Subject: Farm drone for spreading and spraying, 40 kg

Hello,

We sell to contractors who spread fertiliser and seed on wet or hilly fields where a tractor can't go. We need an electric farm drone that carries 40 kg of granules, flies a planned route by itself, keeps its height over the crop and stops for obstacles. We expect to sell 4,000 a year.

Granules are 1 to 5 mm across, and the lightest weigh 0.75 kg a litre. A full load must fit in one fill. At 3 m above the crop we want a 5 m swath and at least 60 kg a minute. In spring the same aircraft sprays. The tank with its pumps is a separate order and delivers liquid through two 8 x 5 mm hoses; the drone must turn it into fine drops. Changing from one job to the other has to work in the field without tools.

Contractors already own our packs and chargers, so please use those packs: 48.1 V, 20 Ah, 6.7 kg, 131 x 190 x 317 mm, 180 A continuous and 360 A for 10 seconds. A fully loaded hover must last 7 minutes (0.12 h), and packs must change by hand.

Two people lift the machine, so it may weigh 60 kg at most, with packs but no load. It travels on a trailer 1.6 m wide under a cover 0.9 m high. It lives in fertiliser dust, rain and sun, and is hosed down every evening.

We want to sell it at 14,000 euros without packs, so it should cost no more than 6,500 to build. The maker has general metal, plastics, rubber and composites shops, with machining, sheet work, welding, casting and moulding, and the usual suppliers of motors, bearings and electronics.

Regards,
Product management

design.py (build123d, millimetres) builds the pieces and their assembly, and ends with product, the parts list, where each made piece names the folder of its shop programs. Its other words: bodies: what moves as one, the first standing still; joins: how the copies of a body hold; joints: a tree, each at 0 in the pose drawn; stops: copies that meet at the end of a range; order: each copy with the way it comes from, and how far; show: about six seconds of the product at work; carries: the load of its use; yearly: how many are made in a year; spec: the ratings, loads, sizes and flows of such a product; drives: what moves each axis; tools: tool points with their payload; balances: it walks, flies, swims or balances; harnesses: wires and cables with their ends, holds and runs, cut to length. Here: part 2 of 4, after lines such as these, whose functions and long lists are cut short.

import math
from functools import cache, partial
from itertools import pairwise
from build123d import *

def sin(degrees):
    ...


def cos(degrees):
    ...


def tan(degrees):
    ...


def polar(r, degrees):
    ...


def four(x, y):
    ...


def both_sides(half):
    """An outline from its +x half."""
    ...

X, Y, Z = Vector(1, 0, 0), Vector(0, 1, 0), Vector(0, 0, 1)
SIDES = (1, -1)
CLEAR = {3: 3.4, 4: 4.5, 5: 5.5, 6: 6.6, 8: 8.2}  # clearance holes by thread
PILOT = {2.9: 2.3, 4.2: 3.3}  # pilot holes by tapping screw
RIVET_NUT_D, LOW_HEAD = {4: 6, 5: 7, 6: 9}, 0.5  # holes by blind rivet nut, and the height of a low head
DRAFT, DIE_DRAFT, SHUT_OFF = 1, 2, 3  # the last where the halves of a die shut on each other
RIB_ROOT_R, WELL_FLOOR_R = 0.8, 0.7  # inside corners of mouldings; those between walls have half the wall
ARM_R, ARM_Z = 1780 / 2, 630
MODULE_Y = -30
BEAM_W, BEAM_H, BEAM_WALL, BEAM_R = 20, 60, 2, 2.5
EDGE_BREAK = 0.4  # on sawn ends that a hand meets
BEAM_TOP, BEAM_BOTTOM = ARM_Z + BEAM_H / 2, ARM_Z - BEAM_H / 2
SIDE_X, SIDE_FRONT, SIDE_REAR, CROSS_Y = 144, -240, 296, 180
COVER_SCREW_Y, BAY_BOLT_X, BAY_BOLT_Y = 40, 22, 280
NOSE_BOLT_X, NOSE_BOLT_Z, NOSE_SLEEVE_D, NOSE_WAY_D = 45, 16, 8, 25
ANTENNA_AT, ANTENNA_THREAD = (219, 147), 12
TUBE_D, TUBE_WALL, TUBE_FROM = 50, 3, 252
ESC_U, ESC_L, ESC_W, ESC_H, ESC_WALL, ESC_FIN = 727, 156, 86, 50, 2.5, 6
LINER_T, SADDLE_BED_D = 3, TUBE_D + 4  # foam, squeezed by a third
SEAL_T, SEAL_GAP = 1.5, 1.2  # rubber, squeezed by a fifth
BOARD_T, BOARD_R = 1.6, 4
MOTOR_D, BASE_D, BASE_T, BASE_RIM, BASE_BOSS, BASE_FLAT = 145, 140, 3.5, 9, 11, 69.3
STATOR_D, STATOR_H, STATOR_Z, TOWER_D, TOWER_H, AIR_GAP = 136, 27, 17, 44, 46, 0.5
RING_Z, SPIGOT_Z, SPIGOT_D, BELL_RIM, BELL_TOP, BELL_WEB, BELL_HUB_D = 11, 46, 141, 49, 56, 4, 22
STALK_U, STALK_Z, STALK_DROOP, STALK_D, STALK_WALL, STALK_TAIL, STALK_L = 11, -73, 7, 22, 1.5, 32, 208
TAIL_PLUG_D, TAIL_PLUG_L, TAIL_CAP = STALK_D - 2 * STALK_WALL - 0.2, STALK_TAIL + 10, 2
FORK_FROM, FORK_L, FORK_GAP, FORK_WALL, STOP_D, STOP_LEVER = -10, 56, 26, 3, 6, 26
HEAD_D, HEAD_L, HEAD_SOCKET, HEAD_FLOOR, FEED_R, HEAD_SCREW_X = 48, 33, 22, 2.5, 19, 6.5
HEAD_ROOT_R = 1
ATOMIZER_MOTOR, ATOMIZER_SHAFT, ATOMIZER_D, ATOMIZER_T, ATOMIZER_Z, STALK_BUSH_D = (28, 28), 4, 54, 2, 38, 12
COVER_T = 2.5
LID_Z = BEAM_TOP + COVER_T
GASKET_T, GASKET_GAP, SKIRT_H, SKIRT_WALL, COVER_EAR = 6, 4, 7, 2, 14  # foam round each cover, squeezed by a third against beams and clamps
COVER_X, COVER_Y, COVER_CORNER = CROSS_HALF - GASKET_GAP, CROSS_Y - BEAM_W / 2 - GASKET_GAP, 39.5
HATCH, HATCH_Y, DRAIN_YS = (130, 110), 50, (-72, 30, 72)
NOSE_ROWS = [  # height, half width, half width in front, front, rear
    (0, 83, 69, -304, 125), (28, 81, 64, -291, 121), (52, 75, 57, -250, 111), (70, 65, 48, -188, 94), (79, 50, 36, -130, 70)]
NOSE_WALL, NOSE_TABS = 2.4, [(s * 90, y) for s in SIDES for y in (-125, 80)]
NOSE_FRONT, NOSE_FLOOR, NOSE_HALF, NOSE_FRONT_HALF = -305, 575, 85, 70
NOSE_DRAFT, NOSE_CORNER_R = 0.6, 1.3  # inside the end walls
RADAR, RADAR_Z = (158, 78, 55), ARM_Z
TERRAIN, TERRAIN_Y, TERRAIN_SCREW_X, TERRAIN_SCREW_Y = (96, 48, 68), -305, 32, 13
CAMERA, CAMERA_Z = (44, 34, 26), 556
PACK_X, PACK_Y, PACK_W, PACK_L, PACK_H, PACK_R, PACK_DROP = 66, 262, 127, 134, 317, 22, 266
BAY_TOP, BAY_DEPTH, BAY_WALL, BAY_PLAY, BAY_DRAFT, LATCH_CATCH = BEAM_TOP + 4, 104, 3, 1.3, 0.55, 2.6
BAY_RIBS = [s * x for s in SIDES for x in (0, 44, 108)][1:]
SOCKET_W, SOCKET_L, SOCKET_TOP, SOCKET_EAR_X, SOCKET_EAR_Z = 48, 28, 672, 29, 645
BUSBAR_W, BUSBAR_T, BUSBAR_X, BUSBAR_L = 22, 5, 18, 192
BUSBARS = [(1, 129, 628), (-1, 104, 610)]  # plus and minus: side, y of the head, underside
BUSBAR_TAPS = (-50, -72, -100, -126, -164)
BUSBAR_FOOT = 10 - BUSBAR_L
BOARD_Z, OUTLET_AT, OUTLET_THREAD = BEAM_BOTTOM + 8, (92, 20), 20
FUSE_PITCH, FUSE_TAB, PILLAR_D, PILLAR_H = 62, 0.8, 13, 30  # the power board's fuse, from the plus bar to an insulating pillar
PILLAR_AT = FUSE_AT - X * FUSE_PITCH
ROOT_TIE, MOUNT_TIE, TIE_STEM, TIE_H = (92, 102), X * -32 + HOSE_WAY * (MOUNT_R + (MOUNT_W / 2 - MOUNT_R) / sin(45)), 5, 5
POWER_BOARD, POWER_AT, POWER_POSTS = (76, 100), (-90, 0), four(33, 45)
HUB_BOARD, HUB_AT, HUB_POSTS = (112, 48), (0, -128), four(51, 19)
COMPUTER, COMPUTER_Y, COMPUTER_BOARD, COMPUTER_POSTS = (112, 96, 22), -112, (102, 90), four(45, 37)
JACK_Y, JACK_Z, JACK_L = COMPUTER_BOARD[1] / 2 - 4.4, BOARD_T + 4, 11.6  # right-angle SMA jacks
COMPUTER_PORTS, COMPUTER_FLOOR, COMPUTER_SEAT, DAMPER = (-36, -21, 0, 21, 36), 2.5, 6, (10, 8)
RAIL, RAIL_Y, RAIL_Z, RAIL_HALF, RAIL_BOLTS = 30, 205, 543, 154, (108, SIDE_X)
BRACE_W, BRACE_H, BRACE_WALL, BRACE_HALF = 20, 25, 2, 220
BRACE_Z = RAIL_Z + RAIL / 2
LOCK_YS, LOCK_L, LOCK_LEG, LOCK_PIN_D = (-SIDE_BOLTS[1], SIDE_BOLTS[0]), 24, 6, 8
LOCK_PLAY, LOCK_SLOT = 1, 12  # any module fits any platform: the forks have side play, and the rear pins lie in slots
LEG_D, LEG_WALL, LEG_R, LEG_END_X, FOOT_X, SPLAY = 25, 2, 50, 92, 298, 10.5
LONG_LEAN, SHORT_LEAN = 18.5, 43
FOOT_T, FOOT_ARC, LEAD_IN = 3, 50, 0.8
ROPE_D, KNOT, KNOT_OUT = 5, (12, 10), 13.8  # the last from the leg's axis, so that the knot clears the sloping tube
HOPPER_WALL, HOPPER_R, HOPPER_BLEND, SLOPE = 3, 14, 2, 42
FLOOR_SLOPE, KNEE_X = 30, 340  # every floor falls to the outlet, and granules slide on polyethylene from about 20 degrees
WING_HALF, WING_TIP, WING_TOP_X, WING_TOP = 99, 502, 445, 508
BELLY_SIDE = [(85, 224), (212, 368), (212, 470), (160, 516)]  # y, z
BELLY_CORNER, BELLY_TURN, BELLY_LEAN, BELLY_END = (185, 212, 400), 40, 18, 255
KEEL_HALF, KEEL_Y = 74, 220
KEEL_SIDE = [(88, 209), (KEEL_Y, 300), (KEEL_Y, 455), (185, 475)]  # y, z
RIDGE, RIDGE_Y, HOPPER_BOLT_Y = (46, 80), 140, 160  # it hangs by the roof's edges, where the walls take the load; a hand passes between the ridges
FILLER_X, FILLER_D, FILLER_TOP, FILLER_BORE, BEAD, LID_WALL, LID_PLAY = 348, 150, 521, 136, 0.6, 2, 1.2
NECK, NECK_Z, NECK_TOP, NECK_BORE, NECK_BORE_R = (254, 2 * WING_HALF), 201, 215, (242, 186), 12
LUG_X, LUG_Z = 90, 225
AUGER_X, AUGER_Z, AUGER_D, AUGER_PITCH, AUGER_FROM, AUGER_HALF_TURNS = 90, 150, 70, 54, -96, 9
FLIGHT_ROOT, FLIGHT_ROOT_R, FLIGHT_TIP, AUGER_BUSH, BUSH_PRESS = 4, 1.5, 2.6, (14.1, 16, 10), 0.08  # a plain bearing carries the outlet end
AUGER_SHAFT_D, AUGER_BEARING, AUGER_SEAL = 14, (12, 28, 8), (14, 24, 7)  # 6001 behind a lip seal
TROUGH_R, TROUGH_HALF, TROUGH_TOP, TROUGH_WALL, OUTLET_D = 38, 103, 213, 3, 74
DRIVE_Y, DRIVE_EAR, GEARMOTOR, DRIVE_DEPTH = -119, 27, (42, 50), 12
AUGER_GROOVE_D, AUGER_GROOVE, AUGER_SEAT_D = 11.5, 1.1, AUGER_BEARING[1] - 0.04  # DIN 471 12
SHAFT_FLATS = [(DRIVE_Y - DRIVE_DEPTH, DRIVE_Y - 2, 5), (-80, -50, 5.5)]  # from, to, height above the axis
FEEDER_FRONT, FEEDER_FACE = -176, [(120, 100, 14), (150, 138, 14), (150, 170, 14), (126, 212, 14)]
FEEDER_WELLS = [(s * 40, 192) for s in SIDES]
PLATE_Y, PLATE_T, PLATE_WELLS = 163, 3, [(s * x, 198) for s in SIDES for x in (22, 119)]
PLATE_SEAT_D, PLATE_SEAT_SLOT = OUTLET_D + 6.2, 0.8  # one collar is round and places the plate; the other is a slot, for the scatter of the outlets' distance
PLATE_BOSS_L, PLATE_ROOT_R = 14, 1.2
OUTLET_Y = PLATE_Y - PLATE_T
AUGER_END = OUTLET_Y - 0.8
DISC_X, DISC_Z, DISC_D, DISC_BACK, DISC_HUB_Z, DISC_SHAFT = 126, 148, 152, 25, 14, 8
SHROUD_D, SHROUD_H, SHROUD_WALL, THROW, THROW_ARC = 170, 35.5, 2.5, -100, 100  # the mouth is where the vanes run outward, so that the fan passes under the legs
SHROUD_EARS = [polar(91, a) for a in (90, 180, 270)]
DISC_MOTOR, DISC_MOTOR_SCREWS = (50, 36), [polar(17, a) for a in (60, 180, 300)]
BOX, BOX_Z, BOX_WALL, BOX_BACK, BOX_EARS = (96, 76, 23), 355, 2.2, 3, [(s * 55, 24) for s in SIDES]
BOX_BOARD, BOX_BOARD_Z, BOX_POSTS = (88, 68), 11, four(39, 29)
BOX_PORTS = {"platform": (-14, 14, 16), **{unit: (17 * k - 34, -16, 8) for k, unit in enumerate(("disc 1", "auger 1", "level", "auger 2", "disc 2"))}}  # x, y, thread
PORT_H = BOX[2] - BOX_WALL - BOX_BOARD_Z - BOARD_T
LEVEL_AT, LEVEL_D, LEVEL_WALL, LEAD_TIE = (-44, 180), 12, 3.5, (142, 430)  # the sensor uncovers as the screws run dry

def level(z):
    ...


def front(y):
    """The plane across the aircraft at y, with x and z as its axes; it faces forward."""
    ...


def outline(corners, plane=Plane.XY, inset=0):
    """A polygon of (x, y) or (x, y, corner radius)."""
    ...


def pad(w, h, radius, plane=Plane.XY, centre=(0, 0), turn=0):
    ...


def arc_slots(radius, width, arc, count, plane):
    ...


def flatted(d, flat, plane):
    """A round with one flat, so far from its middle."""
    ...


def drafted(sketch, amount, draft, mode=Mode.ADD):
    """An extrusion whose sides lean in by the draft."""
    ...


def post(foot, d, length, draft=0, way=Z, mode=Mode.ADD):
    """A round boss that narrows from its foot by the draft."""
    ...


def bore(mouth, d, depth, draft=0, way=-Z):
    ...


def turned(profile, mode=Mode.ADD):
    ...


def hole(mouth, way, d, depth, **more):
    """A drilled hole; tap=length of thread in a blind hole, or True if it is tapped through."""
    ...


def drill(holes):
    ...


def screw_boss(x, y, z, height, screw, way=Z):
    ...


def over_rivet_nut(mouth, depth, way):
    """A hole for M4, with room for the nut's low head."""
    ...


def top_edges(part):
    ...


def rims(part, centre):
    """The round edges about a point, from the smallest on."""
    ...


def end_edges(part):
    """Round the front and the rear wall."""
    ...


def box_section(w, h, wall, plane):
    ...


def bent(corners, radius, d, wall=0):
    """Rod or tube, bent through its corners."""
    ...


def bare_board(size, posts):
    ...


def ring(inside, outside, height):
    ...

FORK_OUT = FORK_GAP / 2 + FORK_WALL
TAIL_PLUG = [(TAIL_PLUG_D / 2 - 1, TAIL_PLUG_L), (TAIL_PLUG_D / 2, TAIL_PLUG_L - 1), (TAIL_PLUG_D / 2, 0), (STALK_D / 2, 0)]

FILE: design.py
TAIL_PLUG_HOLES = [hole((TAIL_PLUG_D / 2, 0, STALK_TAIL), -X, CLEAR[6], TAIL_PLUG_D)]


def make_tube_plug():
    """Closes the stalk's tail, and keeps it round under the pivot bolt and on the stops; z = 0 is the tube's end."""
    with BuildPart() as plug:
        turned([(0, TAIL_PLUG_L), *TAIL_PLUG, (STALK_D / 2, -TAIL_CAP), (0, -TAIL_CAP)])
        drill(TAIL_PLUG_HOLES)
    return plug.part


def head_moulding():
    r, seat = HEAD_D / 2, STALK_D / 2 + 0.05
    with BuildPart() as head:
        turned([(3.2, 0), (seat, 0), (seat + 0.2, -HEAD_SOCKET), (seat + 2, -HEAD_SOCKET), (seat + 2.4, 0, HEAD_ROOT_R), (r - 0.7, 0, 0.5), (r, HEAD_L), (r - 2, HEAD_L),
                (r - 2.6, HEAD_FLOOR), (3.2, HEAD_FLOOR)])
        post((FEED_R - 0.3, 0, HEAD_FLOOR), 8.8, HEAD_L - HEAD_FLOOR, 0.6)
        floor = head.faces().filter_by(Plane.XY).filter_by_position(Axis.Z, HEAD_FLOOR - 0.1, HEAD_FLOOR + 0.1)[0]
        fillet([*floor.outer_wire().edges(), *head.edges().filter_by(GeomType.BSPLINE)], HEAD_ROOT_R)
        bore((FEED_R, 0, HEAD_L), 4.6, HEAD_L, 0.6)
        for s in SIDES:
            bore((0, s * HEAD_SCREW_X, HEAD_FLOOR), CLEAR[3], HEAD_FLOOR)
    return head.part


HEAD_HOLES = [hole((FEED_R, 0, 0), Z, 5, 13, tap=10)]


def make_atomizer_head():
    """Socket for the stalk, hood for the motor, and the pipe that feeds the disc from the hose's tail."""
    with BuildPart() as head:
        add(head_moulding())
        drill(HEAD_HOLES)
    return head.part


def make_atomizer_disc():
    """Liquid lands inside the ribs and runs out between them; a groove across their ends cuts it finer."""
    r = ATOMIZER_D / 2
    with BuildPart() as disc:
        turned([(0, -6), (3.8, -6), (4, 0), (r, 0), (r, ATOMIZER_T), (0, ATOMIZER_T)])
        with BuildSketch():
            with PolarLocations(r - 3.2, 30):
                Rectangle(6, 1.4)
        extrude(amount=-2.8)
        turned([(r - 2.6, -3), (r - 1.4, -3), (r - 1.4, -1.6), (r - 2.6, -1.6)], Mode.SUBTRACT)
        extrude(flatted(ATOMIZER_SHAFT + 0.1, ATOMIZER_SHAFT / 2 - 0.35, Plane.XY), -6, mode=Mode.SUBTRACT)
        bore((0, 0, ATOMIZER_T), 3.1, ATOMIZER_T)
    return disc.part


# ---- Centre body

COVER_SCREWS = [*four(SIDE_X, COVER_SCREW_Y), (0, -CROSS_Y), (0, CROSS_Y)]
POWER_SCREWS = [(POWER_AT[0] + x, POWER_AT[1] + y) for x, y in POWER_POSTS]
HUB_BOARD_SCREWS = [(HUB_AT[0] + x, HUB_AT[1] + y) for x, y in HUB_POSTS]
COVER_FRONT = [(COVER_X - COVER_CORNER, -COVER_Y), (COVER_X, COVER_CORNER - COVER_Y), (COVER_X, COVER_Y - COVER_CORNER)]
NOTCH_IN, NOTCH_OUT = (PACK_X - s * (SOCKET_W / 2 + GASKET_GAP) for s in SIDES)
BELLY_PLAN = both_sides([*COVER_FRONT, (COVER_X - COVER_CORNER, COVER_Y)])
TOP_PLAN = both_sides([*COVER_FRONT, (NOTCH_OUT, COVER_X + COVER_Y - COVER_CORNER - NOTCH_OUT), (NOTCH_OUT, COVER_Y - SOCKET_L), (NOTCH_IN, COVER_Y - SOCKET_L), (NOTCH_IN, COVER_Y)])


def cover_blank(plan, up):
    """A plate with ears on the beams and a skirt between them; z = 0 is the beams' face."""
    with BuildPart() as cover:
        drafted(outline(plan), -up * SKIRT_H, DRAFT)
        drafted(outline(plan, inset=SKIRT_WALL), -up * SKIRT_H, -DRAFT, Mode.SUBTRACT)
        extrude(outline(plan), up * COVER_T)
        extrude(pad(2 * SIDE_X + BEAM_W, 132, 4), up * COVER_T)
        extrude(pad(COVER_EAR, 2 * CROSS_Y + COVER_EAR, 4), up * COVER_T)
        if up > 0:
            extrude(pad(2 * NOSE_HALF, 2 * BEAM_W, 0, centre=(0, BEAM_W / 2 - CROSS_Y)), COVER_T)
        for x, y in COVER_SCREWS:
            over_rivet_nut((x, y, 0), COVER_T, Z * up)
    return cover.part


def cover_gasket(plan, up):
    """At its free thickness, and trimmed under the cover's ears."""
    with BuildPart() as gasket:
        with BuildSketch(level(up * COVER_T)):
            add(outline(plan))
            offset(amount=GASKET_T)
            add(outline(plan), mode=Mode.SUBTRACT)
        extrude(amount=-up * (COVER_T + SKIRT_H))
        add(cover_blank(plan, up), mode=Mode.SUBTRACT)
    return gasket.part


def make_belly_cover():
    pillar_foot = PILLAR_AT.Z - PILLAR_H - BEAM_BOTTOM
    with BuildPart() as cover:
        add(cover_blank(BELLY_PLAN, -1))
        for y in (-86, -58, 58, 86):
            drafted(pad(2 * COVER_X - SKIRT_WALL, 1.6, 0, centre=(0, y)), 4.5, DRAFT)
        for s in SIDES:
            drafted(pad(1.6, 254, 0, centre=(s * 33, -38)), 4.5, DRAFT)
        for x, y in POWER_SCREWS + HUB_BOARD_SCREWS:
            screw_boss(x, y, 0, BOARD_Z - BEAM_BOTTOM, 2.9)
        for s, y, z in BUSBARS:
            screw_boss(s * BUSBAR_X, y + BUSBAR_FOOT, 0, z - BEAM_BOTTOM, 2.9)
        post((PILLAR_AT.X, PILLAR_AT.Y, 0), PILLAR_D - 2, pillar_foot, DRAFT)
        bore((PILLAR_AT.X, PILLAR_AT.Y, pillar_foot), CLEAR[5], pillar_foot + COVER_T)
        for y in DRAIN_YS:
            bore((0, y, 0), 4, COVER_T)
        bore((*OUTLET_AT, 0), OUTLET_THREAD + 0.4, COVER_T)
        for x, y in four(*ROOT_TIE):
            bore((x, y, 0), TIE_STEM, COVER_T)
    return cover.part


def make_top_cover():
    with BuildPart() as cover:
        add(cover_blank(TOP_PLAN, 1))
        extrude(pad(HATCH[0] + 4, HATCH[1] + 4, 22, level(COVER_T), (0, HATCH_Y)), 3)  # keeps wash water out of the hatch
        drafted(pad(*HATCH, 20, level(COVER_T + 3), (0, HATCH_Y)), -COVER_T - 3, DRAFT, Mode.SUBTRACT)
        for s in SIDES:
            for x in (104, 114, 124):
                extrude(pad(2, 220, 0.9, level(COVER_T), (s * x, 0)), 2)
        for y in (-50, -20):
            drafted(pad(2 * COVER_X - SKIRT_WALL, 1.6, 0, centre=(0, y)), -4.5, DRAFT)
        for x, y in NOSE_TABS:
            post((x, y, 0), 6.6, 6, DRAFT, -Z)
            bore((x, y, COVER_T), PILOT[2.9], COVER_T + 6)
        for x, y in COMPUTER_POSTS:
            bore((x, COMPUTER_Y + y, COVER_T), CLEAR[3], COVER_T)
    return cover.part


def nose_sections(inset):
    top = NOSE_ROWS[-1][0]
    # nearly square in front, so that the cover closes the housing's corners
    return [outline(both_sides([(tip - inset, y0 + inset, 1.5 * NOSE_WALL - inset), (half - inset, y0 + 105, 200), (half - inset, y1 - inset, 26 - inset)]), level(z * (top - inset) / top))
            for z, half, tip, y0, y1 in NOSE_ROWS]


def make_nose_cover():
    with BuildPart() as cover:
        loft(nose_sections(0))
        for x, y in NOSE_TABS:
            extrude(pad(22, 14, 6, centre=(x - math.copysign(5, x), y)), NOSE_WALL)
            bore((x, y, NOSE_WALL), CLEAR[3], NOSE_WALL)
        loft(nose_sections(NOSE_WALL), mode=Mode.SUBTRACT)
    return cover.part


NOSE_BACK = -CROSS_Y - BEAM_W / 2
RADAR_SCREWS = four(NOSE_BOLT_X, NOSE_BOLT_Z)  # in line with the bolt holes behind them, through which the driver goes
SENSOR_WAYS = [(x, TERRAIN_Y + 12) for x in (0, 17)]  # the leads of camera and terrain radar


def nose_body(inset):
    """The nose housing, z down from its rim; its end walls are upright outside and drafted inside."""
    depth = LID_Z - NOSE_FLOOR - inset
    with BuildPart() as body:
        loft([outline(both_sides([(NOSE_FRONT_HALF - side, NOSE_FRONT), (NOSE_HALF - side, NOSE_BACK)]), level(z)) for z, side in ((0, inset), (-depth, inset + 10))], ruled=True)
        fillet(body.edges().group_by(Axis.Z)[0].filter_by(lambda e: abs(e.center().X) > 1), 14 - inset)
        if inset:
            for s, y in zip(SIDES, (NOSE_FRONT, NOSE_BACK)):
                split(bisect_by=Plane((0, y + s * inset, 0), z_dir=Y * s + Z * tan(NOSE_DRAFT)))
            fillet([edge for edge in end_edges(body) if edge.center().Z < -inset], NOSE_CORNER_R)
    return body.part


def make_nose_housing():
    floor = NOSE_FLOOR - LID_Z
    with BuildPart() as housing:
        add(nose_body(0))
        add(nose_body(COVER_T), mode=Mode.SUBTRACT)
        for y, way, screw in ((NOSE_FRONT, Y, 4), (NOSE_BACK, -Y, 5)):
            bore((0, y, ARM_Z - LID_Z), NOSE_WAY_D, 4, DRAFT, way)
            for x, z in RADAR_SCREWS:
                bore((x, y, ARM_Z + z - LID_Z), CLEAR[screw], 4, way=way)
        for s, way in zip(SIDES, SENSOR_WAYS):
            bore((s * TERRAIN_SCREW_X, TERRAIN_Y + TERRAIN_SCREW_Y, floor), CLEAR[4], COVER_T, way=Z)
            bore((*way, floor), 12, COVER_T, way=Z)
    return housing.part


BAY_BOLTS = [(s * x, y) for s in SIDES for x, y in ((BAY_BOLT_X, CROSS_Y), (SIDE_X, BAY_BOLT_Y))]


def make_battery_bay():
    """Two wells that the packs hang in; z down from their rim, y from their middle."""
    w, l, flange = PACK_W + 2 * BAY_PLAY, PACK_L + 2 * BAY_PLAY, BAY_TOP - BEAM_TOP
    width, length = 2 * PACK_X + w + 2 * BAY_WALL, l + 2 * BAY_WALL
    with BuildPart() as rim:
        drafted(pad(width, length, PACK_R + BAY_WALL), -2 * flange, DRAFT)
        drafted(pad(180, 2 * BEAM_W - 1, 3, centre=(0, CROSS_Y + BEAM_W / 2 - PACK_Y)), -2 * flange, DRAFT)
        drafted(pad(2 * SIDE_X + BEAM_W, 32, 4, centre=(0, BAY_BOLT_Y - PACK_Y)), -2 * flange, DRAFT)
        drafted(pad(2 * max(BAY_RIBS) + 8, 12, 3, centre=(0, length / 2)), -2 * flange, DRAFT)
        extrude(pad(2 * width, 2 * length, 0, level(-2 * flange)), -BAY_DEPTH)
    with BuildPart() as bay:
        extrude(pad(2 * width, 2 * length, 0), -flange)
        drafted(pad(width - 0.6, length - 0.6, PACK_R + BAY_WALL), -BAY_DEPTH, BAY_DRAFT)
        fillet(bay.edges(Select.NEW), BAY_WALL / 2)
        add(rim.part, mode=Mode.INTERSECT)
        for x in BAY_RIBS:
            drafted(pad(3.2, 7, 0, centre=(x, length / 2 + 1)), 2 - BAY_DEPTH, BAY_DRAFT)
            fillet(bay.edges(Select.NEW).filter_by(lambda e: e.center().Z < -flange + 0.01), RIB_ROOT_R)
        with BuildPart(mode=Mode.SUBTRACT) as wells:
            drafted(pad(2 * PACK_X + w, l, PACK_R), -BAY_DEPTH, BAY_DRAFT)
            drafted(pad(2 * PACK_X - w + 2, length, 0, level(-BAY_DEPTH)), BAY_DEPTH, BAY_DRAFT, Mode.SUBTRACT)  # partition
            fillet(wells.edges().filter_by(lambda e: abs(e.center().Z + BAY_DEPTH / 2) < 0.1 and abs(e.center().X) < BAY_WALL), BAY_WALL / 2)
        drafted(pad(COVER_EAR + 2, 2 * BEAM_W - 3, 4, centre=(0, CROSS_Y - BEAM_W / 2 - PACK_Y)), -flange, -DRAFT, Mode.SUBTRACT)
        for x, y in BAY_BOLTS:
            bore((x, y - PACK_Y, 0), CLEAR[6], flange)
    return bay.part


BUSBAR_END = PACK_X + BUSBAR_W / 2
BUSBAR_OUTLINE = [(-BUSBAR_END, BUSBAR_W / 2, 4), (-BUSBAR_END, -BUSBAR_W / 2, 4), (BUSBAR_X - BUSBAR_W / 2, -BUSBAR_W / 2, 4), (BUSBAR_X - BUSBAR_W / 2, -BUSBAR_L, 4),
                  (BUSBAR_X + BUSBAR_W / 2, -BUSBAR_L, 4), (BUSBAR_X + BUSBAR_W / 2, -BUSBAR_W / 2, 4), (BUSBAR_END, -BUSBAR_W / 2, 4), (BUSBAR_END, BUSBAR_W / 2, 4)]
BUSBAR_HOLES = [*[((s * PACK_X, 0), CLEAR[5]) for s in SIDES], ((BUSBAR_X, BUSBAR_FOOT), 4)]
BUSBAR_THREADS = [hole((BUSBAR_X, y, BUSBAR_T), -Z, 5, BUSBAR_T, tap=True) for y in BUSBAR_TAPS]


def make_busbar():
    with BuildPart() as bar:
        extrude(outline(BUSBAR_OUTLINE), BUSBAR_T)
        for centre, d in BUSBAR_HOLES:
            bore((*centre, BUSBAR_T), d, BUSBAR_T)
        drill(BUSBAR_THREADS)
    return bar.part


def make_power_board():
    return bare_board(POWER_BOARD, POWER_POSTS)


def make_signal_hub_board():
    return bare_board(HUB_BOARD, HUB_POSTS)


def make_flight_board():
    with BuildPart() as board:
        add(bare_board(COMPUTER_BOARD, COMPUTER_POSTS))
        for x in filter(None, COMPUTER_PORTS):  # the antennas' jacks, which reach through the case
            extrude(pad(6.8, 6.8, 0, level(BOARD_T), (x, JACK_Y)), 7.4)
            post((x, JACK_Y, JACK_Z), 6.35, JACK_L, way=Y)
    return board.part


def make_computer_base():
    with BuildPart() as base:
        extrude(pad(*COMPUTER[:2], 8), COMPUTER_FLOOR)
        for x, y in COMPUTER_POSTS:
            post((x, y, COMPUTER_FLOOR), 7, COMPUTER_SEAT - COMPUTER_FLOOR, DRAFT)
            bore((x, y, COMPUTER_SEAT), CLEAR[3], COMPUTER_SEAT)
    return base.part


COMPUTER_GRIP = COMPUTER_SEAT + BOARD_T - COMPUTER_FLOOR
COMPUTER_HOLES = [hole((x, y, COMPUTER_GRIP), Z, 3, 10, tap=8) for x, y in COMPUTER_POSTS]


def computer_room():
    w, l, h = COMPUTER
    with BuildPart() as room:
        drafted(pad(w - 4, l - 4, 6), h - 2, DIE_DRAFT)
        fillet(top_edges(room), 1)
        for x, y in COMPUTER_POSTS:
            post((x, y, h - 2), 8, h - 2 - COMPUTER_GRIP, DIE_DRAFT, -Z, Mode.SUBTRACT)
        for x in COMPUTER_PORTS:
            half = 5.2 if x else 10.8  # the nuts of SMA plugs, and a JST GH header in the middle
            extrude(outline([(x - half - 0.6, 0), (x + half + 0.6, 0), (x + half, h - 8, 1), (x - half, h - 8, 1)], front(l / 2 + 2)), 8)
    return room.part


def make_computer_case():
    w, l, h = COMPUTER
    with BuildPart() as case:
        drafted(pad(w, l, 8), h, DIE_DRAFT)
        fillet(top_edges(case), 3)
        for k in range(-4, 5):
            drafted(pad(2.4, l - 20, 1, level(h), (10 * k, 0)), 5, 2 * DIE_DRAFT)
        add(computer_room(), mode=Mode.SUBTRACT)
        drill(COMPUTER_HOLES)
    return case.part


# ---- Carrier and legs

def on_leg(y, z):
    """A point in the splayed plane of the +x leg frame."""
    return Vector(FOOT_X - z * tan(SPLAY), y, z)


CRADLE_Z = (NECK_TOP + (FOOT_X - NECK[0] / 2) * tan(FLOOR_SLOPE) - LEG_D / 2 / cos(FLOOR_SLOPE)) / (1 + tan(SPLAY) * tan(FLOOR_SLOPE))  # it touches the hopper's floor
LEG_PLANE = Plane(on_leg(0, 0), x_dir=Y, z_dir=(cos(SPLAY), 0, sin(SPLAY)))
KNEE_S, CRADLE_S = RAIL_Z / cos(SPLAY), CRADLE_Z / cos(SPLAY)  # heights measured in that plane
HEEL_S = LEG_R + (LEG_D / 2 + FOOT_T) / cos(SPLAY)
HEEL_Y = RAIL_Y + (KNEE_S - HEEL_S) * tan(LONG_LEAN) - LEG_R / cos(LONG_LEAN)
TOE = polar(LEG_R / sin((SHORT_LEAN - LONG_LEAN) / 2), (SHORT_LEAN + LONG_LEAN) / 2 - 90)
LEG_CORNERS = [(RAIL_Y, KNEE_S), (HEEL_Y + TOE[0], HEEL_S + TOE[1]), (HEEL_Y + TOE[0] - (CRADLE_S - HEEL_S - TOE[1]) * tan(SHORT_LEAN), CRADLE_S)]
LEG_PATH = [p for s in SIDES for p in [Vector(LEG_END_X, s * RAIL_Y, RAIL_Z), *[LEG_PLANE.from_local_coords((s * y, h)) for y, h in LEG_CORNERS]][::s]]
ROPE_S = HEEL_S + LEG_R / 2  # just above the bend
ROPE_AT = LEG_PLANE.from_local_coords((RAIL_Y + (KNEE_S - ROPE_S) * tan(LONG_LEAN), ROPE_S))
ROPE_REACH = ROPE_AT.X + KNOT_OUT
LEG_HOLES = [hole((x, s * RAIL_Y, RAIL_Z + LEG_D / 2), -Z, CLEAR[6], LEG_D) for s in SIDES for x in RAIL_BOLTS]
LEG_HOLES += [hole((ROPE_AT.X + LEG_D, s * ROPE_AT.Y, ROPE_AT.Z), -X, ROPE_D + 0.1, 2 * LEG_D) for s in SIDES]


def make_leg_frame():
    """One tube makes two hairpin legs and, between them, the cradle that the hopper lies in."""
    with BuildPart() as frame:
        add(bent(LEG_PATH, LEG_R, LEG_D, LEG_WALL))
        chamfer([face.outer_wire().edge() for face in frame.faces().filter_by(GeomType.PLANE)], LEAD_IN)
        drill(LEG_HOLES)
    return frame.part


def make_foot():
    """Pushed over the leg's bend, whose axis is z."""
    with BuildPart() as foot:
        with BuildSketch(Plane.XZ.rotated((0, 0, -90 - FOOT_ARC / 2))):
            with Locations((LEG_R, 0)):
                Circle(LEG_D / 2 + FOOT_T)
                Circle(LEG_D / 2, mode=Mode.SUBTRACT)
            Rectangle(2 * (LEG_R - 4), 2 * LEG_D, mode=Mode.SUBTRACT)
        revolve(axis=Axis.Z, revolution_arc=FOOT_ARC)
    return foot.part


RAIL_HOLES = [hole((s * x, 0, RAIL / 2), -Z, CLEAR[6], RAIL) for s in SIDES for x in RAIL_BOLTS]


def rail_section():
    with BuildSketch() as section:
        RectangleRounded(RAIL, RAIL, 9)
        Circle(LEG_D / 2 + 0.15, mode=Mode.SUBTRACT)
    return section.sketch


def make_carrier_rail():
    with BuildPart() as rail:
        extrude(Plane.YZ * rail_section(), RAIL_HALF, both=True)
        drill(RAIL_HOLES)
    return rail.part


BRACE_HOLES = [*[hole((0, s * y, BRACE_H / 2), -Z, CLEAR[6], BRACE_H) for s in SIDES for y in (RAIL_Y, HOPPER_BOLT_Y)],
               hole((BRACE_W / 2, LOCK_YS[0] - MODULE_Y, 0), -X, LOCK_PIN_D + 0.1, BRACE_W)]


def make_carrier_brace():
    with BuildPart() as brace:
        extrude(box_section(BRACE_W, BRACE_H, BRACE_WALL, Plane.XZ), BRACE_HALF, both=True)
        chamfer(end_edges(brace), EDGE_BREAK)
        with BuildSketch(Plane.YZ), Locations((LOCK_YS[1] - MODULE_Y, 0)):
            SlotOverall(LOCK_SLOT, LOCK_PIN_D + 0.1)
        extrude(amount=BRACE_W, both=True, mode=Mode.SUBTRACT)
        drill(BRACE_HOLES)
    return brace.part


# ---- Hopper and feeder

def on_floor(x, inside=0):
    """A point of the hopper's sloping floor, or so far inside it."""
    return x, NECK_TOP + (x - NECK[0] / 2) * tan(FLOOR_SLOPE) + inside / cos(FLOOR_SLOPE)


@cache
def hopper_body(inset):
    """The shut moulding, or with an inset the room in it: two wings that fall to the neck, a belly between them, a keel, ridges and fillers."""
    tip = WING_TIP, on_floor(KNEE_X)[1] + (WING_TIP - KNEE_X) * tan(SLOPE)
    with BuildPart() as wings:
        extrude(outline(both_sides([(NECK[0] / 2, NECK_Z - 2 * HOPPER_R), (NECK[0] / 2, NECK_TOP, 5), (*on_floor(KNEE_X), 200), tip, (WING_TOP_X, WING_TOP)]), Plane.XZ, inset),
                WING_HALF - inset, both=True)
        fillet(wings.edges().filter_by(lambda e: abs(e.center().Y) > 1 or e.center().Z > tip[1] - HOPPER_R), HOPPER_R - inset)
        split(bisect_by=level(NECK_Z + inset))
        fillet(wings.faces().sort_by(Axis.Z)[0].edges(), 5 - inset)
    with BuildPart() as belly:
        extrude(outline(both_sides(BELLY_SIDE), Plane.YZ, inset), WING_TIP, both=True)
        extrude(outline(both_sides([on_floor(LUG_X, 5), on_floor(KNEE_X - 6, 5), (BELLY_END, FILLER_TOP)]), Plane.XZ, inset), KEEL_Y, both=True, mode=Mode.INTERSECT)
        for sx, sy in four(1, 1):
            out = Vector(sx * cos(BELLY_TURN), sy * sin(BELLY_TURN), tan(BELLY_LEAN))
            split(bisect_by=Plane((sx * BELLY_CORNER[0], sy * BELLY_CORNER[1], BELLY_CORNER[2]), z_dir=out).offset(-inset), keep=Keep.BOTTOM)
        fillet(belly.edges(), HOPPER_R - inset)
    with BuildPart() as keel:
        extrude(outline(both_sides(KEEL_SIDE), Plane.YZ, inset), KEEL_HALF - inset, both=True)
        fillet(keel.edges(), 11 - inset)
    with BuildPart() as ridges:
        for centre in four(SIDE_X, RIDGE_Y):
            extrude(pad(RIDGE[0] - 2 * inset, RIDGE[1] - 2 * inset, 0, level(BRACE_Z - 1 - inset), centre), -80)
        fillet(ridges.edges(), 10 - inset)
    r, top = FILLER_D / 2 - inset, FILLER_TOP - inset
    with BuildPart() as filler:
        turned([(0, WING_TOP - 10), (r, WING_TOP - 10), (r, top, 4 - inset), (0, top)])
    with BuildPart() as body:
        add(wings.part)
        for part in (belly.part, keel.part, *ridges.solids(), *[Pos(s * FILLER_X, 0) * filler.part for s in SIDES]):
            add(part)
            fillet(body.edges(Select.NEW), HOPPER_BLEND + inset)
    return body.part


HOPPER_NUTS = [((x, y, BRACE_Z - 1), Z) for x, y in four(SIDE_X, HOPPER_BOLT_Y)]
NECK_NUTS = [((x, y, LUG_Z), Y * math.copysign(1, y)) for x, y in four(LUG_X, NECK[1] / 2)] + [((x, KEEL_Y, BOX_Z + z), Y) for x, z in BOX_EARS]
KEEL_FOOT, KEEL_KNEE = (Vector(0, y, z) for y, z in KEEL_SIDE[:2])
KEEL_UP = (KEEL_KNEE - KEEL_FOOT).normalized()
HOPPER_TIES = [((LEAD_TIE[0], BELLY_SIDE[1][0], LEAD_TIE[1]), Y, -Z), ((KEEL_FOOT + KEEL_KNEE) / 2, KEEL_UP.cross(X), -KEEL_UP)]  # place, out, along
HOPPER_HOLES = [*[hole(p, -out, RIVET_NUT_D[m], 2 * HOPPER_WALL) for m, nuts in ((6, HOPPER_NUTS), (5, NECK_NUTS)) for p, out in nuts],
                *[hole(p, -out, TIE_STEM, 2 * HOPPER_WALL) for p, out, _ in HOPPER_TIES]]


def make_hopper():
    with BuildPart() as hopper:
        add(hopper_body(0))
        add(hopper_body(HOPPER_WALL), mode=Mode.SUBTRACT)
        for s in SIDES:
            bore((s * FILLER_X, 0, FILLER_TOP), FILLER_BORE, 2 * HOPPER_WALL)
        extrude(pad(*NECK_BORE, NECK_BORE_R, level(NECK_Z)), 2 * HOPPER_WALL, mode=Mode.SUBTRACT)
        drill(HOPPER_HOLES)
    return hopper.part


def make_hopper_lid():
    """Its spigot snaps into the filler's routed bore, and its skirt stands clear of the moulded neck; z = 0 is the filler's rim."""
    r, spigot = FILLER_D / 2 + LID_PLAY, FILLER_BORE / 2 - 0.1
    with BuildPart() as lid:
        turned([(0, 0), (spigot - 1.8, 0), (spigot - 1.6, -9), (spigot - 0.6, -9), (FILLER_BORE / 2 + BEAD, -HOPPER_WALL - 1.2), (spigot, -HOPPER_WALL + 0.1), (spigot, 0),
                (r, 0, 2), (r + 0.2, -10.5), (r + LID_WALL + 4, -10.5), (r + LID_WALL + 4, -8.5), (r + LID_WALL + 0.2, -8.5), (r + LID_WALL, LID_WALL, 4), (0, LID_WALL)])
    return lid.part


def trough_section(radius, plane, top=TROUGH_TOP):
    """Two troughs round the feed screws, steep outside and meeting in a ridge."""
    outer, inner = 2, 40
    dx, dz = polar(radius / sin((outer + inner) / 2), (inner - outer) / 2 - 90)
    x, z = AUGER_X + dx, AUGER_Z + dz
    return outline(both_sides([(0, z + x / tan(inner), 2), (x, z, radius), (x + (top - z) * tan(outer), top)]), plane)


def trough_room():
    inside = TROUGH_HALF - TROUGH_WALL
    with BuildPart() as room:
        extrude(trough_section(TROUGH_R, Plane.XZ, LUG_Z + 20), TROUGH_HALF, both=True)
        extrude(outline(both_sides([(inside - 1.3, LUG_Z - 130), (inside + 0.2, LUG_Z + 20)]), Plane.YZ), 2 * AUGER_X, both=True, mode=Mode.INTERSECT)
        fillet([edge for edge in end_edges(room) if edge.center().Z < LUG_Z], TROUGH_WALL / 2)
    return room.part

DRIVE_SCREWS = [(s * AUGER_X + t * DRIVE_EAR, AUGER_Z) for s in SIDES for t in SIDES]
BOSS_L = -DRIVE_Y - TROUGH_HALF


def make_feeder_housing():
    root, mouth = TROUGH_WALL / 2, OUTLET_Y - 0.3
    with BuildPart() as outlets:
        extrude(pad(2 * NECK[0], 2 * OUTLET_D, 0, front(TROUGH_HALF), (0, AUGER_Z)), root)
        for s in SIDES:
            post((s * AUGER_X, TROUGH_HALF, AUGER_Z), OUTLET_D + 7, mouth - TROUGH_HALF, 0.55, Y)
            fillet(rims(outlets, (s * AUGER_X, TROUGH_HALF, AUGER_Z)), root)
            chamfer(rims(outlets, (s * AUGER_X, mouth, AUGER_Z)), LEAD_IN)
        extrude(trough_section(TROUGH_R + TROUGH_WALL, Plane.XZ), -PLATE_Y, mode=Mode.INTERSECT)
    with BuildPart() as housing:
        extrude(trough_section(TROUGH_R + TROUGH_WALL, Plane.XZ), TROUGH_HALF, both=True)
        for s in SIDES:
            lug = [(s * LUG_X + x, *rest) for x, *rest in both_sides([(14, TROUGH_TOP), (9, LUG_Z + 9, 6)])]
            extrude(outline(lug, Plane.XZ), TROUGH_HALF, both=True)
            bore((s * LUG_X, -TROUGH_HALF, LUG_Z), CLEAR[5], 2 * TROUGH_HALF, way=Y)
        add(trough_room(), mode=Mode.SUBTRACT)
        add(outlets.part)
        for s in SIDES:
            x = s * AUGER_X
            post((x, -TROUGH_HALF, AUGER_Z), AUGER_BEARING[1] + 6, BOSS_L, DRAFT, -Y)
            fillet(rims(housing, (x, -TROUGH_HALF, AUGER_Z)).filter_by(lambda e: e.radius < TROUGH_R), root)
            bore((x, DRIVE_Y, AUGER_Z), AUGER_SEAT_D, AUGER_BEARING[2], way=Y)  # seat of a 6001 bearing
            bore((x, DRIVE_Y, AUGER_Z), AUGER_SEAL[1], BOSS_L, way=Y)
            bore((x, DRIVE_Y, AUGER_Z), AUGER_SHAFT_D + 2, BOSS_L + 6, DRAFT, Y)
            bore((x, TROUGH_HALF - 6, AUGER_Z), OUTLET_D, PLATE_Y - TROUGH_HALF + 6, -0.55, Y)
        for s, bosses in zip(SIDES, (PLATE_WELLS, DRIVE_SCREWS + FEEDER_WELLS)):
            for x, z in bosses:
                screw_boss(x, s * TROUGH_HALF, z, BOSS_L, 4.2, Y * s)
                fillet(rims(housing, (x, s * TROUGH_HALF, z)), RIB_ROOT_R)
        bore((LEVEL_AT[0], TROUGH_HALF, LEVEL_AT[1]), LEVEL_D + 0.4, 6, DRAFT, -Y)
    return housing.part


def screw_well(mouth, depth, way):
    """A hollow post that takes a screw down to its floor."""
    post(mouth, 14 + 2 * depth * tan(DRAFT), depth, DRAFT, way)
    with BuildPart(mode=Mode.PRIVATE) as well:
        post(mouth, 9.6 + 2 * depth * tan(DRAFT), depth - 3, DRAFT, way)
        fillet(well.faces().sort_by(Axis(mouth, way))[-1].edges(), WELL_FLOOR_R)
    add(well.part, mode=Mode.SUBTRACT)
    bore(mouth, CLEAR[4], depth, way=way)


def make_feeder_cover():
    depth = -TROUGH_HALF - 0.5 - FEEDER_FRONT
    with BuildPart() as room:
        drafted(outline(both_sides(FEEDER_FACE), front(FEEDER_FRONT + depth), COVER_T), depth - COVER_T, 2)
        fillet(room.faces().sort_by(Axis.Y)[0].edges(), 6 - COVER_T)
    with BuildPart() as cover:
        drafted(outline(both_sides(FEEDER_FACE), front(FEEDER_FRONT + depth)), depth, 2)
        fillet(cover.faces().sort_by(Axis.Y)[0].edges(), 6)
        add(room.part, mode=Mode.SUBTRACT)
        for x, z in FEEDER_WELLS:
            screw_well((x, FEEDER_FRONT, z), DRIVE_Y - FEEDER_FRONT, Y)
            fillet(rims(cover, (x, FEEDER_FRONT + COVER_T, z)), COVER_T / 2)
    return cover.part


def disc_plane(side):
    """On the outlet plate: z along a throwing disc's axis, x toward its guard's mouth."""
    return Plane((side * DISC_X, PLATE_Y, DISC_Z), x_dir=(side * cos(THROW), 0, sin(THROW)), z_dir=Y)


def make_outlet_plate():
    ears = [disc_plane(s).from_local_coords(p) for s in SIDES for p in SHROUD_EARS]
    with BuildPart() as plate:
        with BuildSketch(front(PLATE_Y)) as face:
            with Locations(*[(s * DISC_X, DISC_Z) for s in SIDES]):
                Circle(SHROUD_D / 2)
            with Locations((0, 165)):
                Rectangle(2 * AUGER_X, 92)
            with Locations(*[(p.X, p.Z) for p in ears]):
                Circle(9)
            with Locations(*[(s * AUGER_X, AUGER_Z) for s in SIDES]):
                Circle(OUTLET_D / 2 + 1, mode=Mode.SUBTRACT)
                Circle(AUGER_BUSH[1] / 2 + 4.5)
                with PolarLocations(OUTLET_D / 4 + 4, 3, 90):
                    Rectangle(OUTLET_D / 2, 3.5)
            fillet([corner for window in face.face().inner_wires() for corner in window.vertices() if abs(corner.Y - AUGER_Z) > 0.1], PLATE_T / 2)
        extrude(amount=PLATE_T)
        for s in SIDES:
            axis = Vector(s * AUGER_X, OUTLET_Y, AUGER_Z)
            post(axis, OUTLET_D + 12, 5, DRAFT, -Y)  # a collar centres the bearing on the outlet
            with BuildSketch(front(OUTLET_Y), mode=Mode.PRIVATE) as seat, Locations((axis.X, axis.Z)):
                Circle(PLATE_SEAT_D / 2) if s > 0 else SlotCenterToCenter(PLATE_SEAT_SLOT, PLATE_SEAT_D)
            drafted(seat.sketch, 5, -3, Mode.SUBTRACT)
            post(axis, AUGER_BUSH[1] + 6, AUGER_BUSH[2], DRAFT, -Y)
            fillet(rims(plate, axis)[0], PLATE_ROOT_R)
            bore(axis, AUGER_BUSH[1] - BUSH_PRESS, AUGER_BUSH[2], way=-Y)  # the bush lies between this floor and the screw's hub
        for x, z in PLATE_WELLS:
            length, way = (77, -90) if abs(x) < AUGER_X else (120, math.copysign(26, x) - 90)
            drafted(pad(length, 2.4, 0, front(PLATE_Y - PLATE_T), Vector(x, z) + Vector(polar(length / 2, way)), way), 12, DRAFT)  # rib
        for x, z in PLATE_WELLS:
            screw_well((x, PLATE_Y, z), PLATE_Y - TROUGH_HALF - BOSS_L, -Y)
        for p in ears:
            post(p, 9.6, PLATE_BOSS_L, DRAFT, -Y)
            bore(p, PILOT[4.2] - 0.1, PLATE_BOSS_L, -0.55, -Y)
        *seats, field = plate.faces().filter_by(Plane.XZ).filter_by_position(Axis.Y, OUTLET_Y - 0.1, OUTLET_Y + 0.1).sort_by(SortBy.AREA)
        fillet([edge for wire in (*field.inner_wires(), *[seat.outer_wire() for seat in seats if seat.inner_wires()]) for edge in wire.edges()], PLATE_ROOT_R)
    return plate.part


AUGER_JOURNAL = [(AUGER_BEARING[0] / 2 - 0.5, DRIVE_Y - DRIVE_DEPTH), (AUGER_BEARING[0] / 2, DRIVE_Y - DRIVE_DEPTH + 0.5), (AUGER_BEARING[0] / 2, DRIVE_Y + AUGER_BEARING[2]),
                 (AUGER_SHAFT_D / 2 - 0.3, DRIVE_Y + AUGER_BEARING[2]), (AUGER_SHAFT_D / 2, DRIVE_Y + AUGER_BEARING[2] + 0.8)]


def make_auger_shaft():
    """Along z, which is the module's y. One flat takes the gearmotor's torque, the other gives it to the flights."""
    with BuildPart() as shaft:
        turned([(0, DRIVE_Y - DRIVE_DEPTH), *AUGER_JOURNAL, (AUGER_SHAFT_D / 2, AUGER_END), (0, AUGER_END)])
        add(Pos(0, 0, DRIVE_Y - AUGER_GROOVE) * ring(AUGER_GROOVE_D, AUGER_SHAFT_D, AUGER_GROOVE), mode=Mode.SUBTRACT)
        for start, end, height in SHAFT_FLATS:
            extrude(pad(10, 20, 0, level(start), (height + 5, 0)), end - start, mode=Mode.SUBTRACT)
    return shaft.part


def make_auger():
    """One right-handed flight, which starts toward +y."""
    hub, r = AUGER_SHAFT_D / 2 + 3, AUGER_D / 2
    start, length = (0, 0, AUGER_FROM - 2.2), AUGER_HALF_TURNS * AUGER_PITCH / 2 + 4.4
    with BuildPart() as half_turn:
        flank = [(hub - 1, FLIGHT_ROOT), (hub - 0.08, FLIGHT_ROOT), (hub - 0.08, FLIGHT_ROOT / 2, FLIGHT_ROOT_R), (r, FLIGHT_TIP / 2)]
        section = outline([(x, s * z, *radius) for s in SIDES for x, z, *radius in flank[::-s]], Plane.XZ)
        sweep(section, Edge.make_helix(AUGER_PITCH, AUGER_PITCH / 2, r), is_frenet=True)
    with BuildPart() as auger:
        post(start, 2 * hub, length)
        for k in range(AUGER_HALF_TURNS):
            add(Pos(0, 0, AUGER_FROM + k * AUGER_PITCH / 2) * Rot(0, 0, 90 + 180 * k) * half_turn.part)
        post(start, 2 * AUGER_D, length, mode=Mode.INTERSECT)
        add(make_auger_shaft(), mode=Mode.SUBTRACT)
    return auger.part


def make_throwing_disc():
    with BuildPart() as disc:
        post((0, 0, DISC_BACK), DISC_D, 3)
        post((0, 0, DISC_BACK), 15, DISC_BACK - DISC_HUB_Z, DRAFT, -Z)
        for k in range(6):
            drafted(pad(DISC_D / 2 - 16, 3, 0, level(DISC_BACK), polar(DISC_D / 4 + 7, 60 * k), 60 * k), 3 - DISC_BACK, DRAFT)
        extrude(flatted(DISC_SHAFT + 0.1, DISC_SHAFT / 2 - 0.95, level(DISC_HUB_Z + 3)), DISC_BACK, mode=Mode.SUBTRACT)
        bore((0, 0, DISC_HUB_Z), CLEAR[4], 3, way=Z)
    return disc.part


def shroud_room():
    with BuildPart() as room:
        post((0, 0, 0), SHROUD_D - 2 * SHROUD_WALL, SHROUD_H - SHROUD_WALL, 2)
        fillet(top_edges(room), 3)
        mouth = SHROUD_D / 2 * sin(THROW_ARC / 2)
        extrude(outline(both_sides([(mouth, 0), (mouth - 2, DISC_BACK + 3, 3)]), Plane.YZ), SHROUD_D)
    return room.part


def make_disc_guard():
    with BuildPart() as guard:
        post((0, 0, 0), SHROUD_D, SHROUD_H, 2)
        fillet(top_edges(guard), 5.5)
        for x, y in SHROUD_EARS:
            post((x, y, 0), 18, 3)
            bore((x, y, 3), CLEAR[4], 3)
        for k in range(6):
            drafted(pad(50, 2.4, 0, level(SHROUD_H), polar(52, 30 + 60 * k), 30 + 60 * k), 5, 2)
        add(shroud_room(), mode=Mode.SUBTRACT)
        for radius, arc in ((38, 26), (52, 36), (66, 42)):
            extrude(arc_slots(radius, 8, arc, 6, level(SHROUD_H)), -SHROUD_WALL, mode=Mode.SUBTRACT)  # rinsing slots
        bore((0, 0, SHROUD_H), DISC_SHAFT + 8.2, SHROUD_WALL)
        for x, y in DISC_MOTOR_SCREWS:
            bore((x, y, SHROUD_H), CLEAR[4], SHROUD_WALL)
    return guard.part


def box_room():
    w, h, depth = BOX
    with BuildPart() as room:
        drafted(pad(w - 2 * BOX_WALL, h - 2 * BOX_WALL, 5), depth - BOX_WALL, DRAFT)
        fillet(top_edges(room), 2)
    return room.part


def make_module_hub_box():
    """Bonded to its back all round; the sockets' seals close the holes in its face. y is up."""
    w, h, depth = BOX
    with BuildPart() as box:
        drafted(pad(w, h, 7), depth, DRAFT)
        fillet(top_edges(box), 4)
        add(box_room(), mode=Mode.SUBTRACT)
        for x, y in BOX_POSTS:
            screw_boss(x, y, depth - BOX_WALL, PORT_H, 2.9, -Z)
        for x, y, d in BOX_PORTS.values():
            bore((x, y, depth), d + 0.4, BOX_WALL)
    return box.part


def make_module_hub_back():
    w, h, _ = BOX
    with BuildPart() as back:
        extrude(pad(w - 2 * BOX_WALL - 0.3, h - 2 * BOX_WALL - 0.3, 5), 2.5)
        extrude(pad(w - 4 * BOX_WALL, h - 4 * BOX_WALL, 3), 2.5, mode=Mode.SUBTRACT)
        extrude(pad(w, h, 7), -BOX_BACK)
        for x, y in BOX_EARS:
            extrude(pad(20, 14, 6, centre=(x - math.copysign(3, x), y)), -BOX_BACK)
            bore((x, y, 0), CLEAR[5], BOX_BACK)
    return back.part


def make_module_hub_board():
    return bare_board(BOX_BOARD, BOX_POSTS)


# ---- Bought parts

def screw(d, length, head_d, head_h, dome):
    with BuildPart() as part:
        post((0, 0, 0), head_d, head_h)
        fillet(top_edges(part), dome * head_h)
        with BuildSketch(level(head_h)):
            RegularPolygon(0.36 * d, 6)
        extrude(amount=-0.55 * head_h, mode=Mode.SUBTRACT)
        post((0, 0, 0), d, length, way=-Z)
    return part.part


def nut(d, flats, height, collar=0):
    with BuildPart() as part:
        with BuildSketch():
            RegularPolygon(flats / 2, 6, major_radius=False)
        extrude(amount=height)
        if collar:
            post((0, 0, height), 0.94 * flats, collar, 15)
        bore((0, 0, 0), d, height + collar, way=Z)
    return part.part


def standard(name):
    """A screw or lock nut, by its standard's name."""
    kind, size = name.split()
    d, *length = map(float, size.lstrip("M").split("x"))
    if kind == "ISO7040":
        return nut(d, *{5: (8, 4.7, 1.5), 6: (10, 5.2, 1.8), 8: (13, 6.8, 2.4)}[d])
    if kind == "ISO4762":
        return screw(d, *length, {3: 5.5, 4: 7, 5: 8.5, 6: 10}[d], d, 0.1)
    if kind == "ISO7380":
        return screw(d, *length, {3: 5.7, 4: 7.6, 5: 9.5, 6: 10.5, 8: 14}[d], 0.55 * d, 0.85)
    return screw(d, *length, 1.9 * d, 0.83 * d, 0.4)


def rivet_nut(m, wall=HOPPER_WALL, flange=3, head=1, length=13):
    """As set in a wall, whose outside is z = 0."""
    r = RIVET_NUT_D[m] / 2
    with BuildPart() as part:
        turned([(m / 2, head), (r + flange, head), (r + flange, 0), (r, 0), (r, -wall), (r + 1.5, -wall), (r + 1.5, -wall - 1.5), (r, -wall - 1.5), (r, -length), (m / 2, -length)])
    return part.part


def bearing_ring(size, outer):
    d, outside, width = size
    shoulder = d + 0.32 * (outside - d)
    return ring(shoulder + 0.5, outside, width) if outer else ring(d, shoulder, width)


def circlip(inside, outside, thickness):
    with BuildPart() as clip:
        add(ring(inside, outside, thickness))
        extrude(pad(10, outside / 6, 0, centre=(outside / 2, 0)), thickness, mode=Mode.SUBTRACT)
    return clip.part


def make_saddle_liner():
    """At its free thickness."""
    with BuildPart() as liner:
        post((1 - ESC_L / 2, 0, 0), TUBE_D + 2 * LINER_T, ESC_L - 2, way=X)
        bore((-ESC_L / 2, 0, 0), TUBE_D, ESC_L, way=X)
        split(bisect_by=level(-SEAL_T - 0.5), keep=Keep.BOTTOM)
    return liner.part


def make_stator():
    """36 wound teeth on a spoked carrier."""
    r = STATOR_D / 2
    with BuildPart() as stator:
        with BuildSketch():
            Circle(r - 18)
            with PolarLocations(r - 10, 36):
                Rectangle(20, 4)
            with PolarLocations(r - 1, 36):
                Rectangle(3, 9.6)
            Circle(r, mode=Mode.INTERSECT)
            Circle(TOWER_D / 2 + 0.02, mode=Mode.SUBTRACT)
            with PolarLocations(35, 8):
                Circle(9, mode=Mode.SUBTRACT)
        extrude(amount=STATOR_H)
        with BuildSketch(level(-3.5)), PolarLocations(r - 10.5, 36):
            Rectangle(14, 8)
        extrude(amount=STATOR_H + 7)
    return stator.part


def make_magnet_ring():
    """42 magnets in a steel ring."""
    r = STATOR_D / 2 + AIR_GAP
    with BuildPart() as rotor:
        with BuildSketch(level(STATOR_Z)), PolarLocations(r + 1.25, 42):
            Rectangle(2.5, 8.4)
        extrude(amount=STATOR_H)
        turned([(SPIGOT_D / 2, RING_Z), (MOTOR_D / 2, RING_Z), (MOTOR_D / 2, BELL_RIM), (SPIGOT_D / 2, BELL_RIM)])
    return rotor.part


def make_saddle_washer():
    with BuildPart() as washer:
        post((0, 0, FORK_GAP / 2), 18, 6, way=-Z)
        bore((-STALK_D, 0, 0), STALK_D, 2 * STALK_D, way=X)
        bore((0, 0, FORK_GAP / 2), 6.4, 6)
    return washer.part


def make_stop_pin():
    with BuildPart() as pin:
        add(ring(STOP_D - 2.4, STOP_D, 2 * FORK_OUT))
        extrude(pad(STOP_D, 0.6, 0, centre=(STOP_D / 2, 0)), 2 * FORK_OUT, mode=Mode.SUBTRACT)
    return pin.part


def make_atomizer_motor():
    d, length = ATOMIZER_MOTOR
    with BuildPart() as motor:
        post((0, 0, 0), d, length)
        chamfer(top_edges(motor), 1.5)
        bore((0, 0, length), ATOMIZER_SHAFT + 0.1, 16)
        for s in SIDES:
            bore((0, s * HEAD_SCREW_X, 0), 3, 7, way=Z)
    return motor.part


def make_atomizer_rotor():
    with BuildPart() as shaft:
        post((0, 0, -6), ATOMIZER_SHAFT, 17, way=-Z)
        extrude(flatted(ATOMIZER_SHAFT, ATOMIZER_SHAFT / 2 - 0.4, Plane.XY), -6)
        post((0, 0, 0), 3, 5.5)
    return shaft.part


def make_auger_bush():
    with BuildPart() as bush:
        add(ring(*AUGER_BUSH))
        chamfer(bush.faces().sort_by(Axis.Z)[0].inner_wires()[0].edges(), 0.6)
    return bush.part


def make_auger_gearmotor():
    """Its face is z = 0, and its body lies below."""
    d, length = GEARMOTOR
    with BuildPart() as motor:
        turned([(10.05, 0), (d / 2, 0), (d / 2, -24), (d / 2 - 1, -24), (d / 2 - 1, -length, 2), (0, -length), (0, -16), (10.05, -16)])
        for s in SIDES:
            extrude(pad(18, 14, 6, centre=(s * (DRIVE_EAR - 3), 0)), -3)
            bore((s * DRIVE_EAR, 0, 0), CLEAR[4], 3)
    return motor.part


def make_gearmotor_output():
    with BuildPart() as hub:
        post((0, 0, -2.2), 20, 13.5, way=-Z)
        extrude(flatted(AUGER_BEARING[0] + 0.04, SHAFT_FLATS[0][2] + 0.02, Plane.XY), -DRIVE_DEPTH - 1, mode=Mode.SUBTRACT)
    return hub.part


def make_disc_motor():
    d, length = DISC_MOTOR
    with BuildPart() as motor:
        turned([(DISC_SHAFT / 2 + 0.05, -2), (DISC_SHAFT / 2 + 4, -2), (DISC_SHAFT / 2 + 4, 0), (d / 2, 0), (d / 2, length, 4), (0, length), (0, 20), (DISC_SHAFT / 2 + 0.05, 20)])
        for x, y in DISC_MOTOR_SCREWS:
            bore((x, y, 0), 4, 9, way=Z)
    return motor.part


def make_disc_rotor():
    with BuildPart() as shaft:
        extrude(flatted(DISC_SHAFT, DISC_SHAFT / 2 - 1, Plane.XY), 12)
        post((0, 0, 12), DISC_SHAFT, 26)
        bore((0, 0, 0), 4, 9, way=Z)
    return shaft.part


PLUG_Y, PACK_PLUG = CROSS_Y - BEAM_W / 2 - SOCKET_L / 2, (36, 14)


def make_battery():
    """Hangs by its head on the bay's rim, z = 0, and narrows as the well does; the head's nose carries the floating plug."""
    head, foot = PACK_H - PACK_DROP, PACK_L / 2 - BAY_DEPTH * tan(BAY_DRAFT)
    with BuildPart() as pack:
        drafted(pad(PACK_W, PACK_L, PACK_R), -BAY_DEPTH - 12, BAY_DRAFT)
        extrude(pad(PACK_W - 6, PACK_L - 6, PACK_R, level(-BAY_DEPTH - 12)), BAY_DEPTH + 12 - PACK_DROP)
        fillet(pack.faces().sort_by(Axis.Z)[0].edges(), 12)
        for x in (-24, -8, 8, 24):
            extrude(pad(5, 104, 2, front(PACK_L / 2 - 3), (x, 80 - PACK_DROP)), 1.5, mode=Mode.SUBTRACT)  # cooling grooves
        drafted(pad(PACK_W + 4, PACK_L + 6, PACK_R), 22, 6)
        extrude(outline(both_sides([(60, 20), (46, head, 8)]), front(22)), 30)  # handle
        extrude(outline(both_sides([(44, 22), (38, head - 11, 4)]), front(22)), 30, mode=Mode.SUBTRACT)
        nose = PLUG_Y - PACK_Y - SOCKET_L / 2
        extrude(outline([(nose, SOCKET_TOP - BAY_TOP), (-40, SOCKET_TOP - BAY_TOP), (-40, 34, 6), (nose, 30, 6)], Plane.YZ), SOCKET_W / 2, both=True)
        extrude(pad(*PACK_PLUG, 3, level(SOCKET_TOP - BAY_TOP), (0, PLUG_Y - PACK_Y)), -11)
        drafted(pad(*PACK_PLUG, 3, level(SOCKET_TOP - BAY_TOP - 11), (0, PLUG_Y - PACK_Y)), -3, 25)
        extrude(outline([(foot - 1, -BAY_DEPTH - 0.1), (foot + BAY_PLAY + LATCH_CATCH, -BAY_DEPTH - 0.3), (foot - 1, -BAY_DEPTH - 11)], Plane.YZ), 15, both=True)  # latch
        post((0, 45, 22), 16, 1.5)  # power button
    return pack.part


def make_battery_socket():
    """Screwed to the rear beam, whose face is y = 0; its two terminals stand in steps, and a funnel leads the plug in."""
    face, mouth = CROSS_Y - BEAM_W / 2, level(SOCKET_TOP - BEAM_BOTTOM)
    with BuildPart() as socket:
        extrude(pad(SOCKET_W, SOCKET_L, 2, level(1), (0, -SOCKET_L / 2)), SOCKET_TOP - BEAM_BOTTOM - 1)
        extrude(pad(*[side + 0.4 for side in PACK_PLUG], 3, mouth, (0, -SOCKET_L / 2)), -15, mode=Mode.SUBTRACT)
        drafted(pad(*[side + 4 for side in PACK_PLUG], 5, mouth, (0, -SOCKET_L / 2)), -4, 30, Mode.SUBTRACT)
        extrude(pad(2 * SOCKET_EAR_X + 10, 14, 4, Plane.XZ, (0, SOCKET_EAR_Z - BEAM_BOTTOM)), 4)
        for s, y, z in BUSBARS:
            extrude(pad(24, face - y + 10, 2, level(1), (0, (y - face - 10) / 2)), z - BEAM_BOTTOM - 1)
            over_rivet_nut((s * SOCKET_EAR_X, 0, SOCKET_EAR_Z - BEAM_BOTTOM), 4, -Y)
        for s, y, z in BUSBARS:
            bore((0, y - face, z - BEAM_BOTTOM), 5, 8)
        extrude(pad(SOCKET_W, 18, 0), SKIRT_H + 1, mode=Mode.SUBTRACT)
    return socket.part


def make_front_radar():
    """Its back is z = 0."""
    with BuildPart() as radar:
        drafted(pad(*RADAR[:2], 22), RADAR[2], 3)
        fillet(top_edges(radar), 16)
        for x, y in RADAR_SCREWS:
            bore((x, y, 0), 4, 9, way=Z)
    return radar.part


CAMERA_SCREW_X = 17


def make_terrain_radar():
    """Hangs from z = 0, and has a way for the camera's lead."""
    with BuildPart() as radar:
        extrude(pad(*TERRAIN[:2], 14), -TERRAIN[2])
        fillet(radar.faces().sort_by(Axis.Z)[0].edges(), 12)
        extrude(pad(12, 2 * TERRAIN[1] - 12, 5, centre=(0, -TERRAIN[1] / 2)), -34, mode=Mode.SUBTRACT)
        for s in SIDES:
            bore((s * TERRAIN_SCREW_X, TERRAIN_SCREW_Y, 0), 4, 9)
            bore((s * CAMERA_SCREW_X, -TERRAIN[1] / 2, CAMERA_Z - NOSE_FLOOR), 3, 7, way=Y)
    return radar.part


def make_camera():
    with BuildPart() as camera:
        extrude(pad(*CAMERA[:2], 6), COVER_T)
        extrude(pad(26, CAMERA[1], 6), CAMERA[2] - 8)
        post((0, 0, CAMERA[2] - 8), 20, 8, 5)
        bore((0, 0, CAMERA[2]), 14, 1.5, 30)
        for s in SIDES:
            bore((s * CAMERA_SCREW_X, 0, COVER_T), CLEAR[3], COVER_T)
    return camera.part


def antenna(d, height):
    with BuildPart() as mast:
        turned([(0, -12), (ANTENNA_THREAD / 2, -12), (ANTENNA_THREAD / 2, 0), (16, 0), (15, 7), (d / 2 + 0.5, 22, 10), (d / 2, height, d / 3), (0, height)])
    return mast.part


def make_damper():
    with BuildPart() as damper:
        turned([(1.5, 0), (DAMPER[0] / 2, 0), (DAMPER[0] / 2 - 1, DAMPER[1] / 2), (DAMPER[0] / 2, DAMPER[1]), (1.5, DAMPER[1]), (1.5, DAMPER[1] + 14), (0, DAMPER[1] + 14), (0, 5), (1.5, 5)])
    return damper.part


def make_module_socket():
    with BuildPart() as socket:
        turned([(0, 10), (OUTLET_THREAD / 2, 10), (OUTLET_THREAD / 2, 0), (14, 0), (14, -3), (10, -3), (10, -8), (0, -8)])
    return socket.part


def make_module_plug():
    """An angled plug with a locking ring; its cable leaves along +y."""
    with BuildPart() as plug:
        turned([(10, -3.5), (13, -3.5), (13, -18), (10, -18), (10, -38, 5), (0, -38), (0, -8), (10, -8)])
        post((0, 0, -28), 16, 30, 3, Y)
    return plug.part
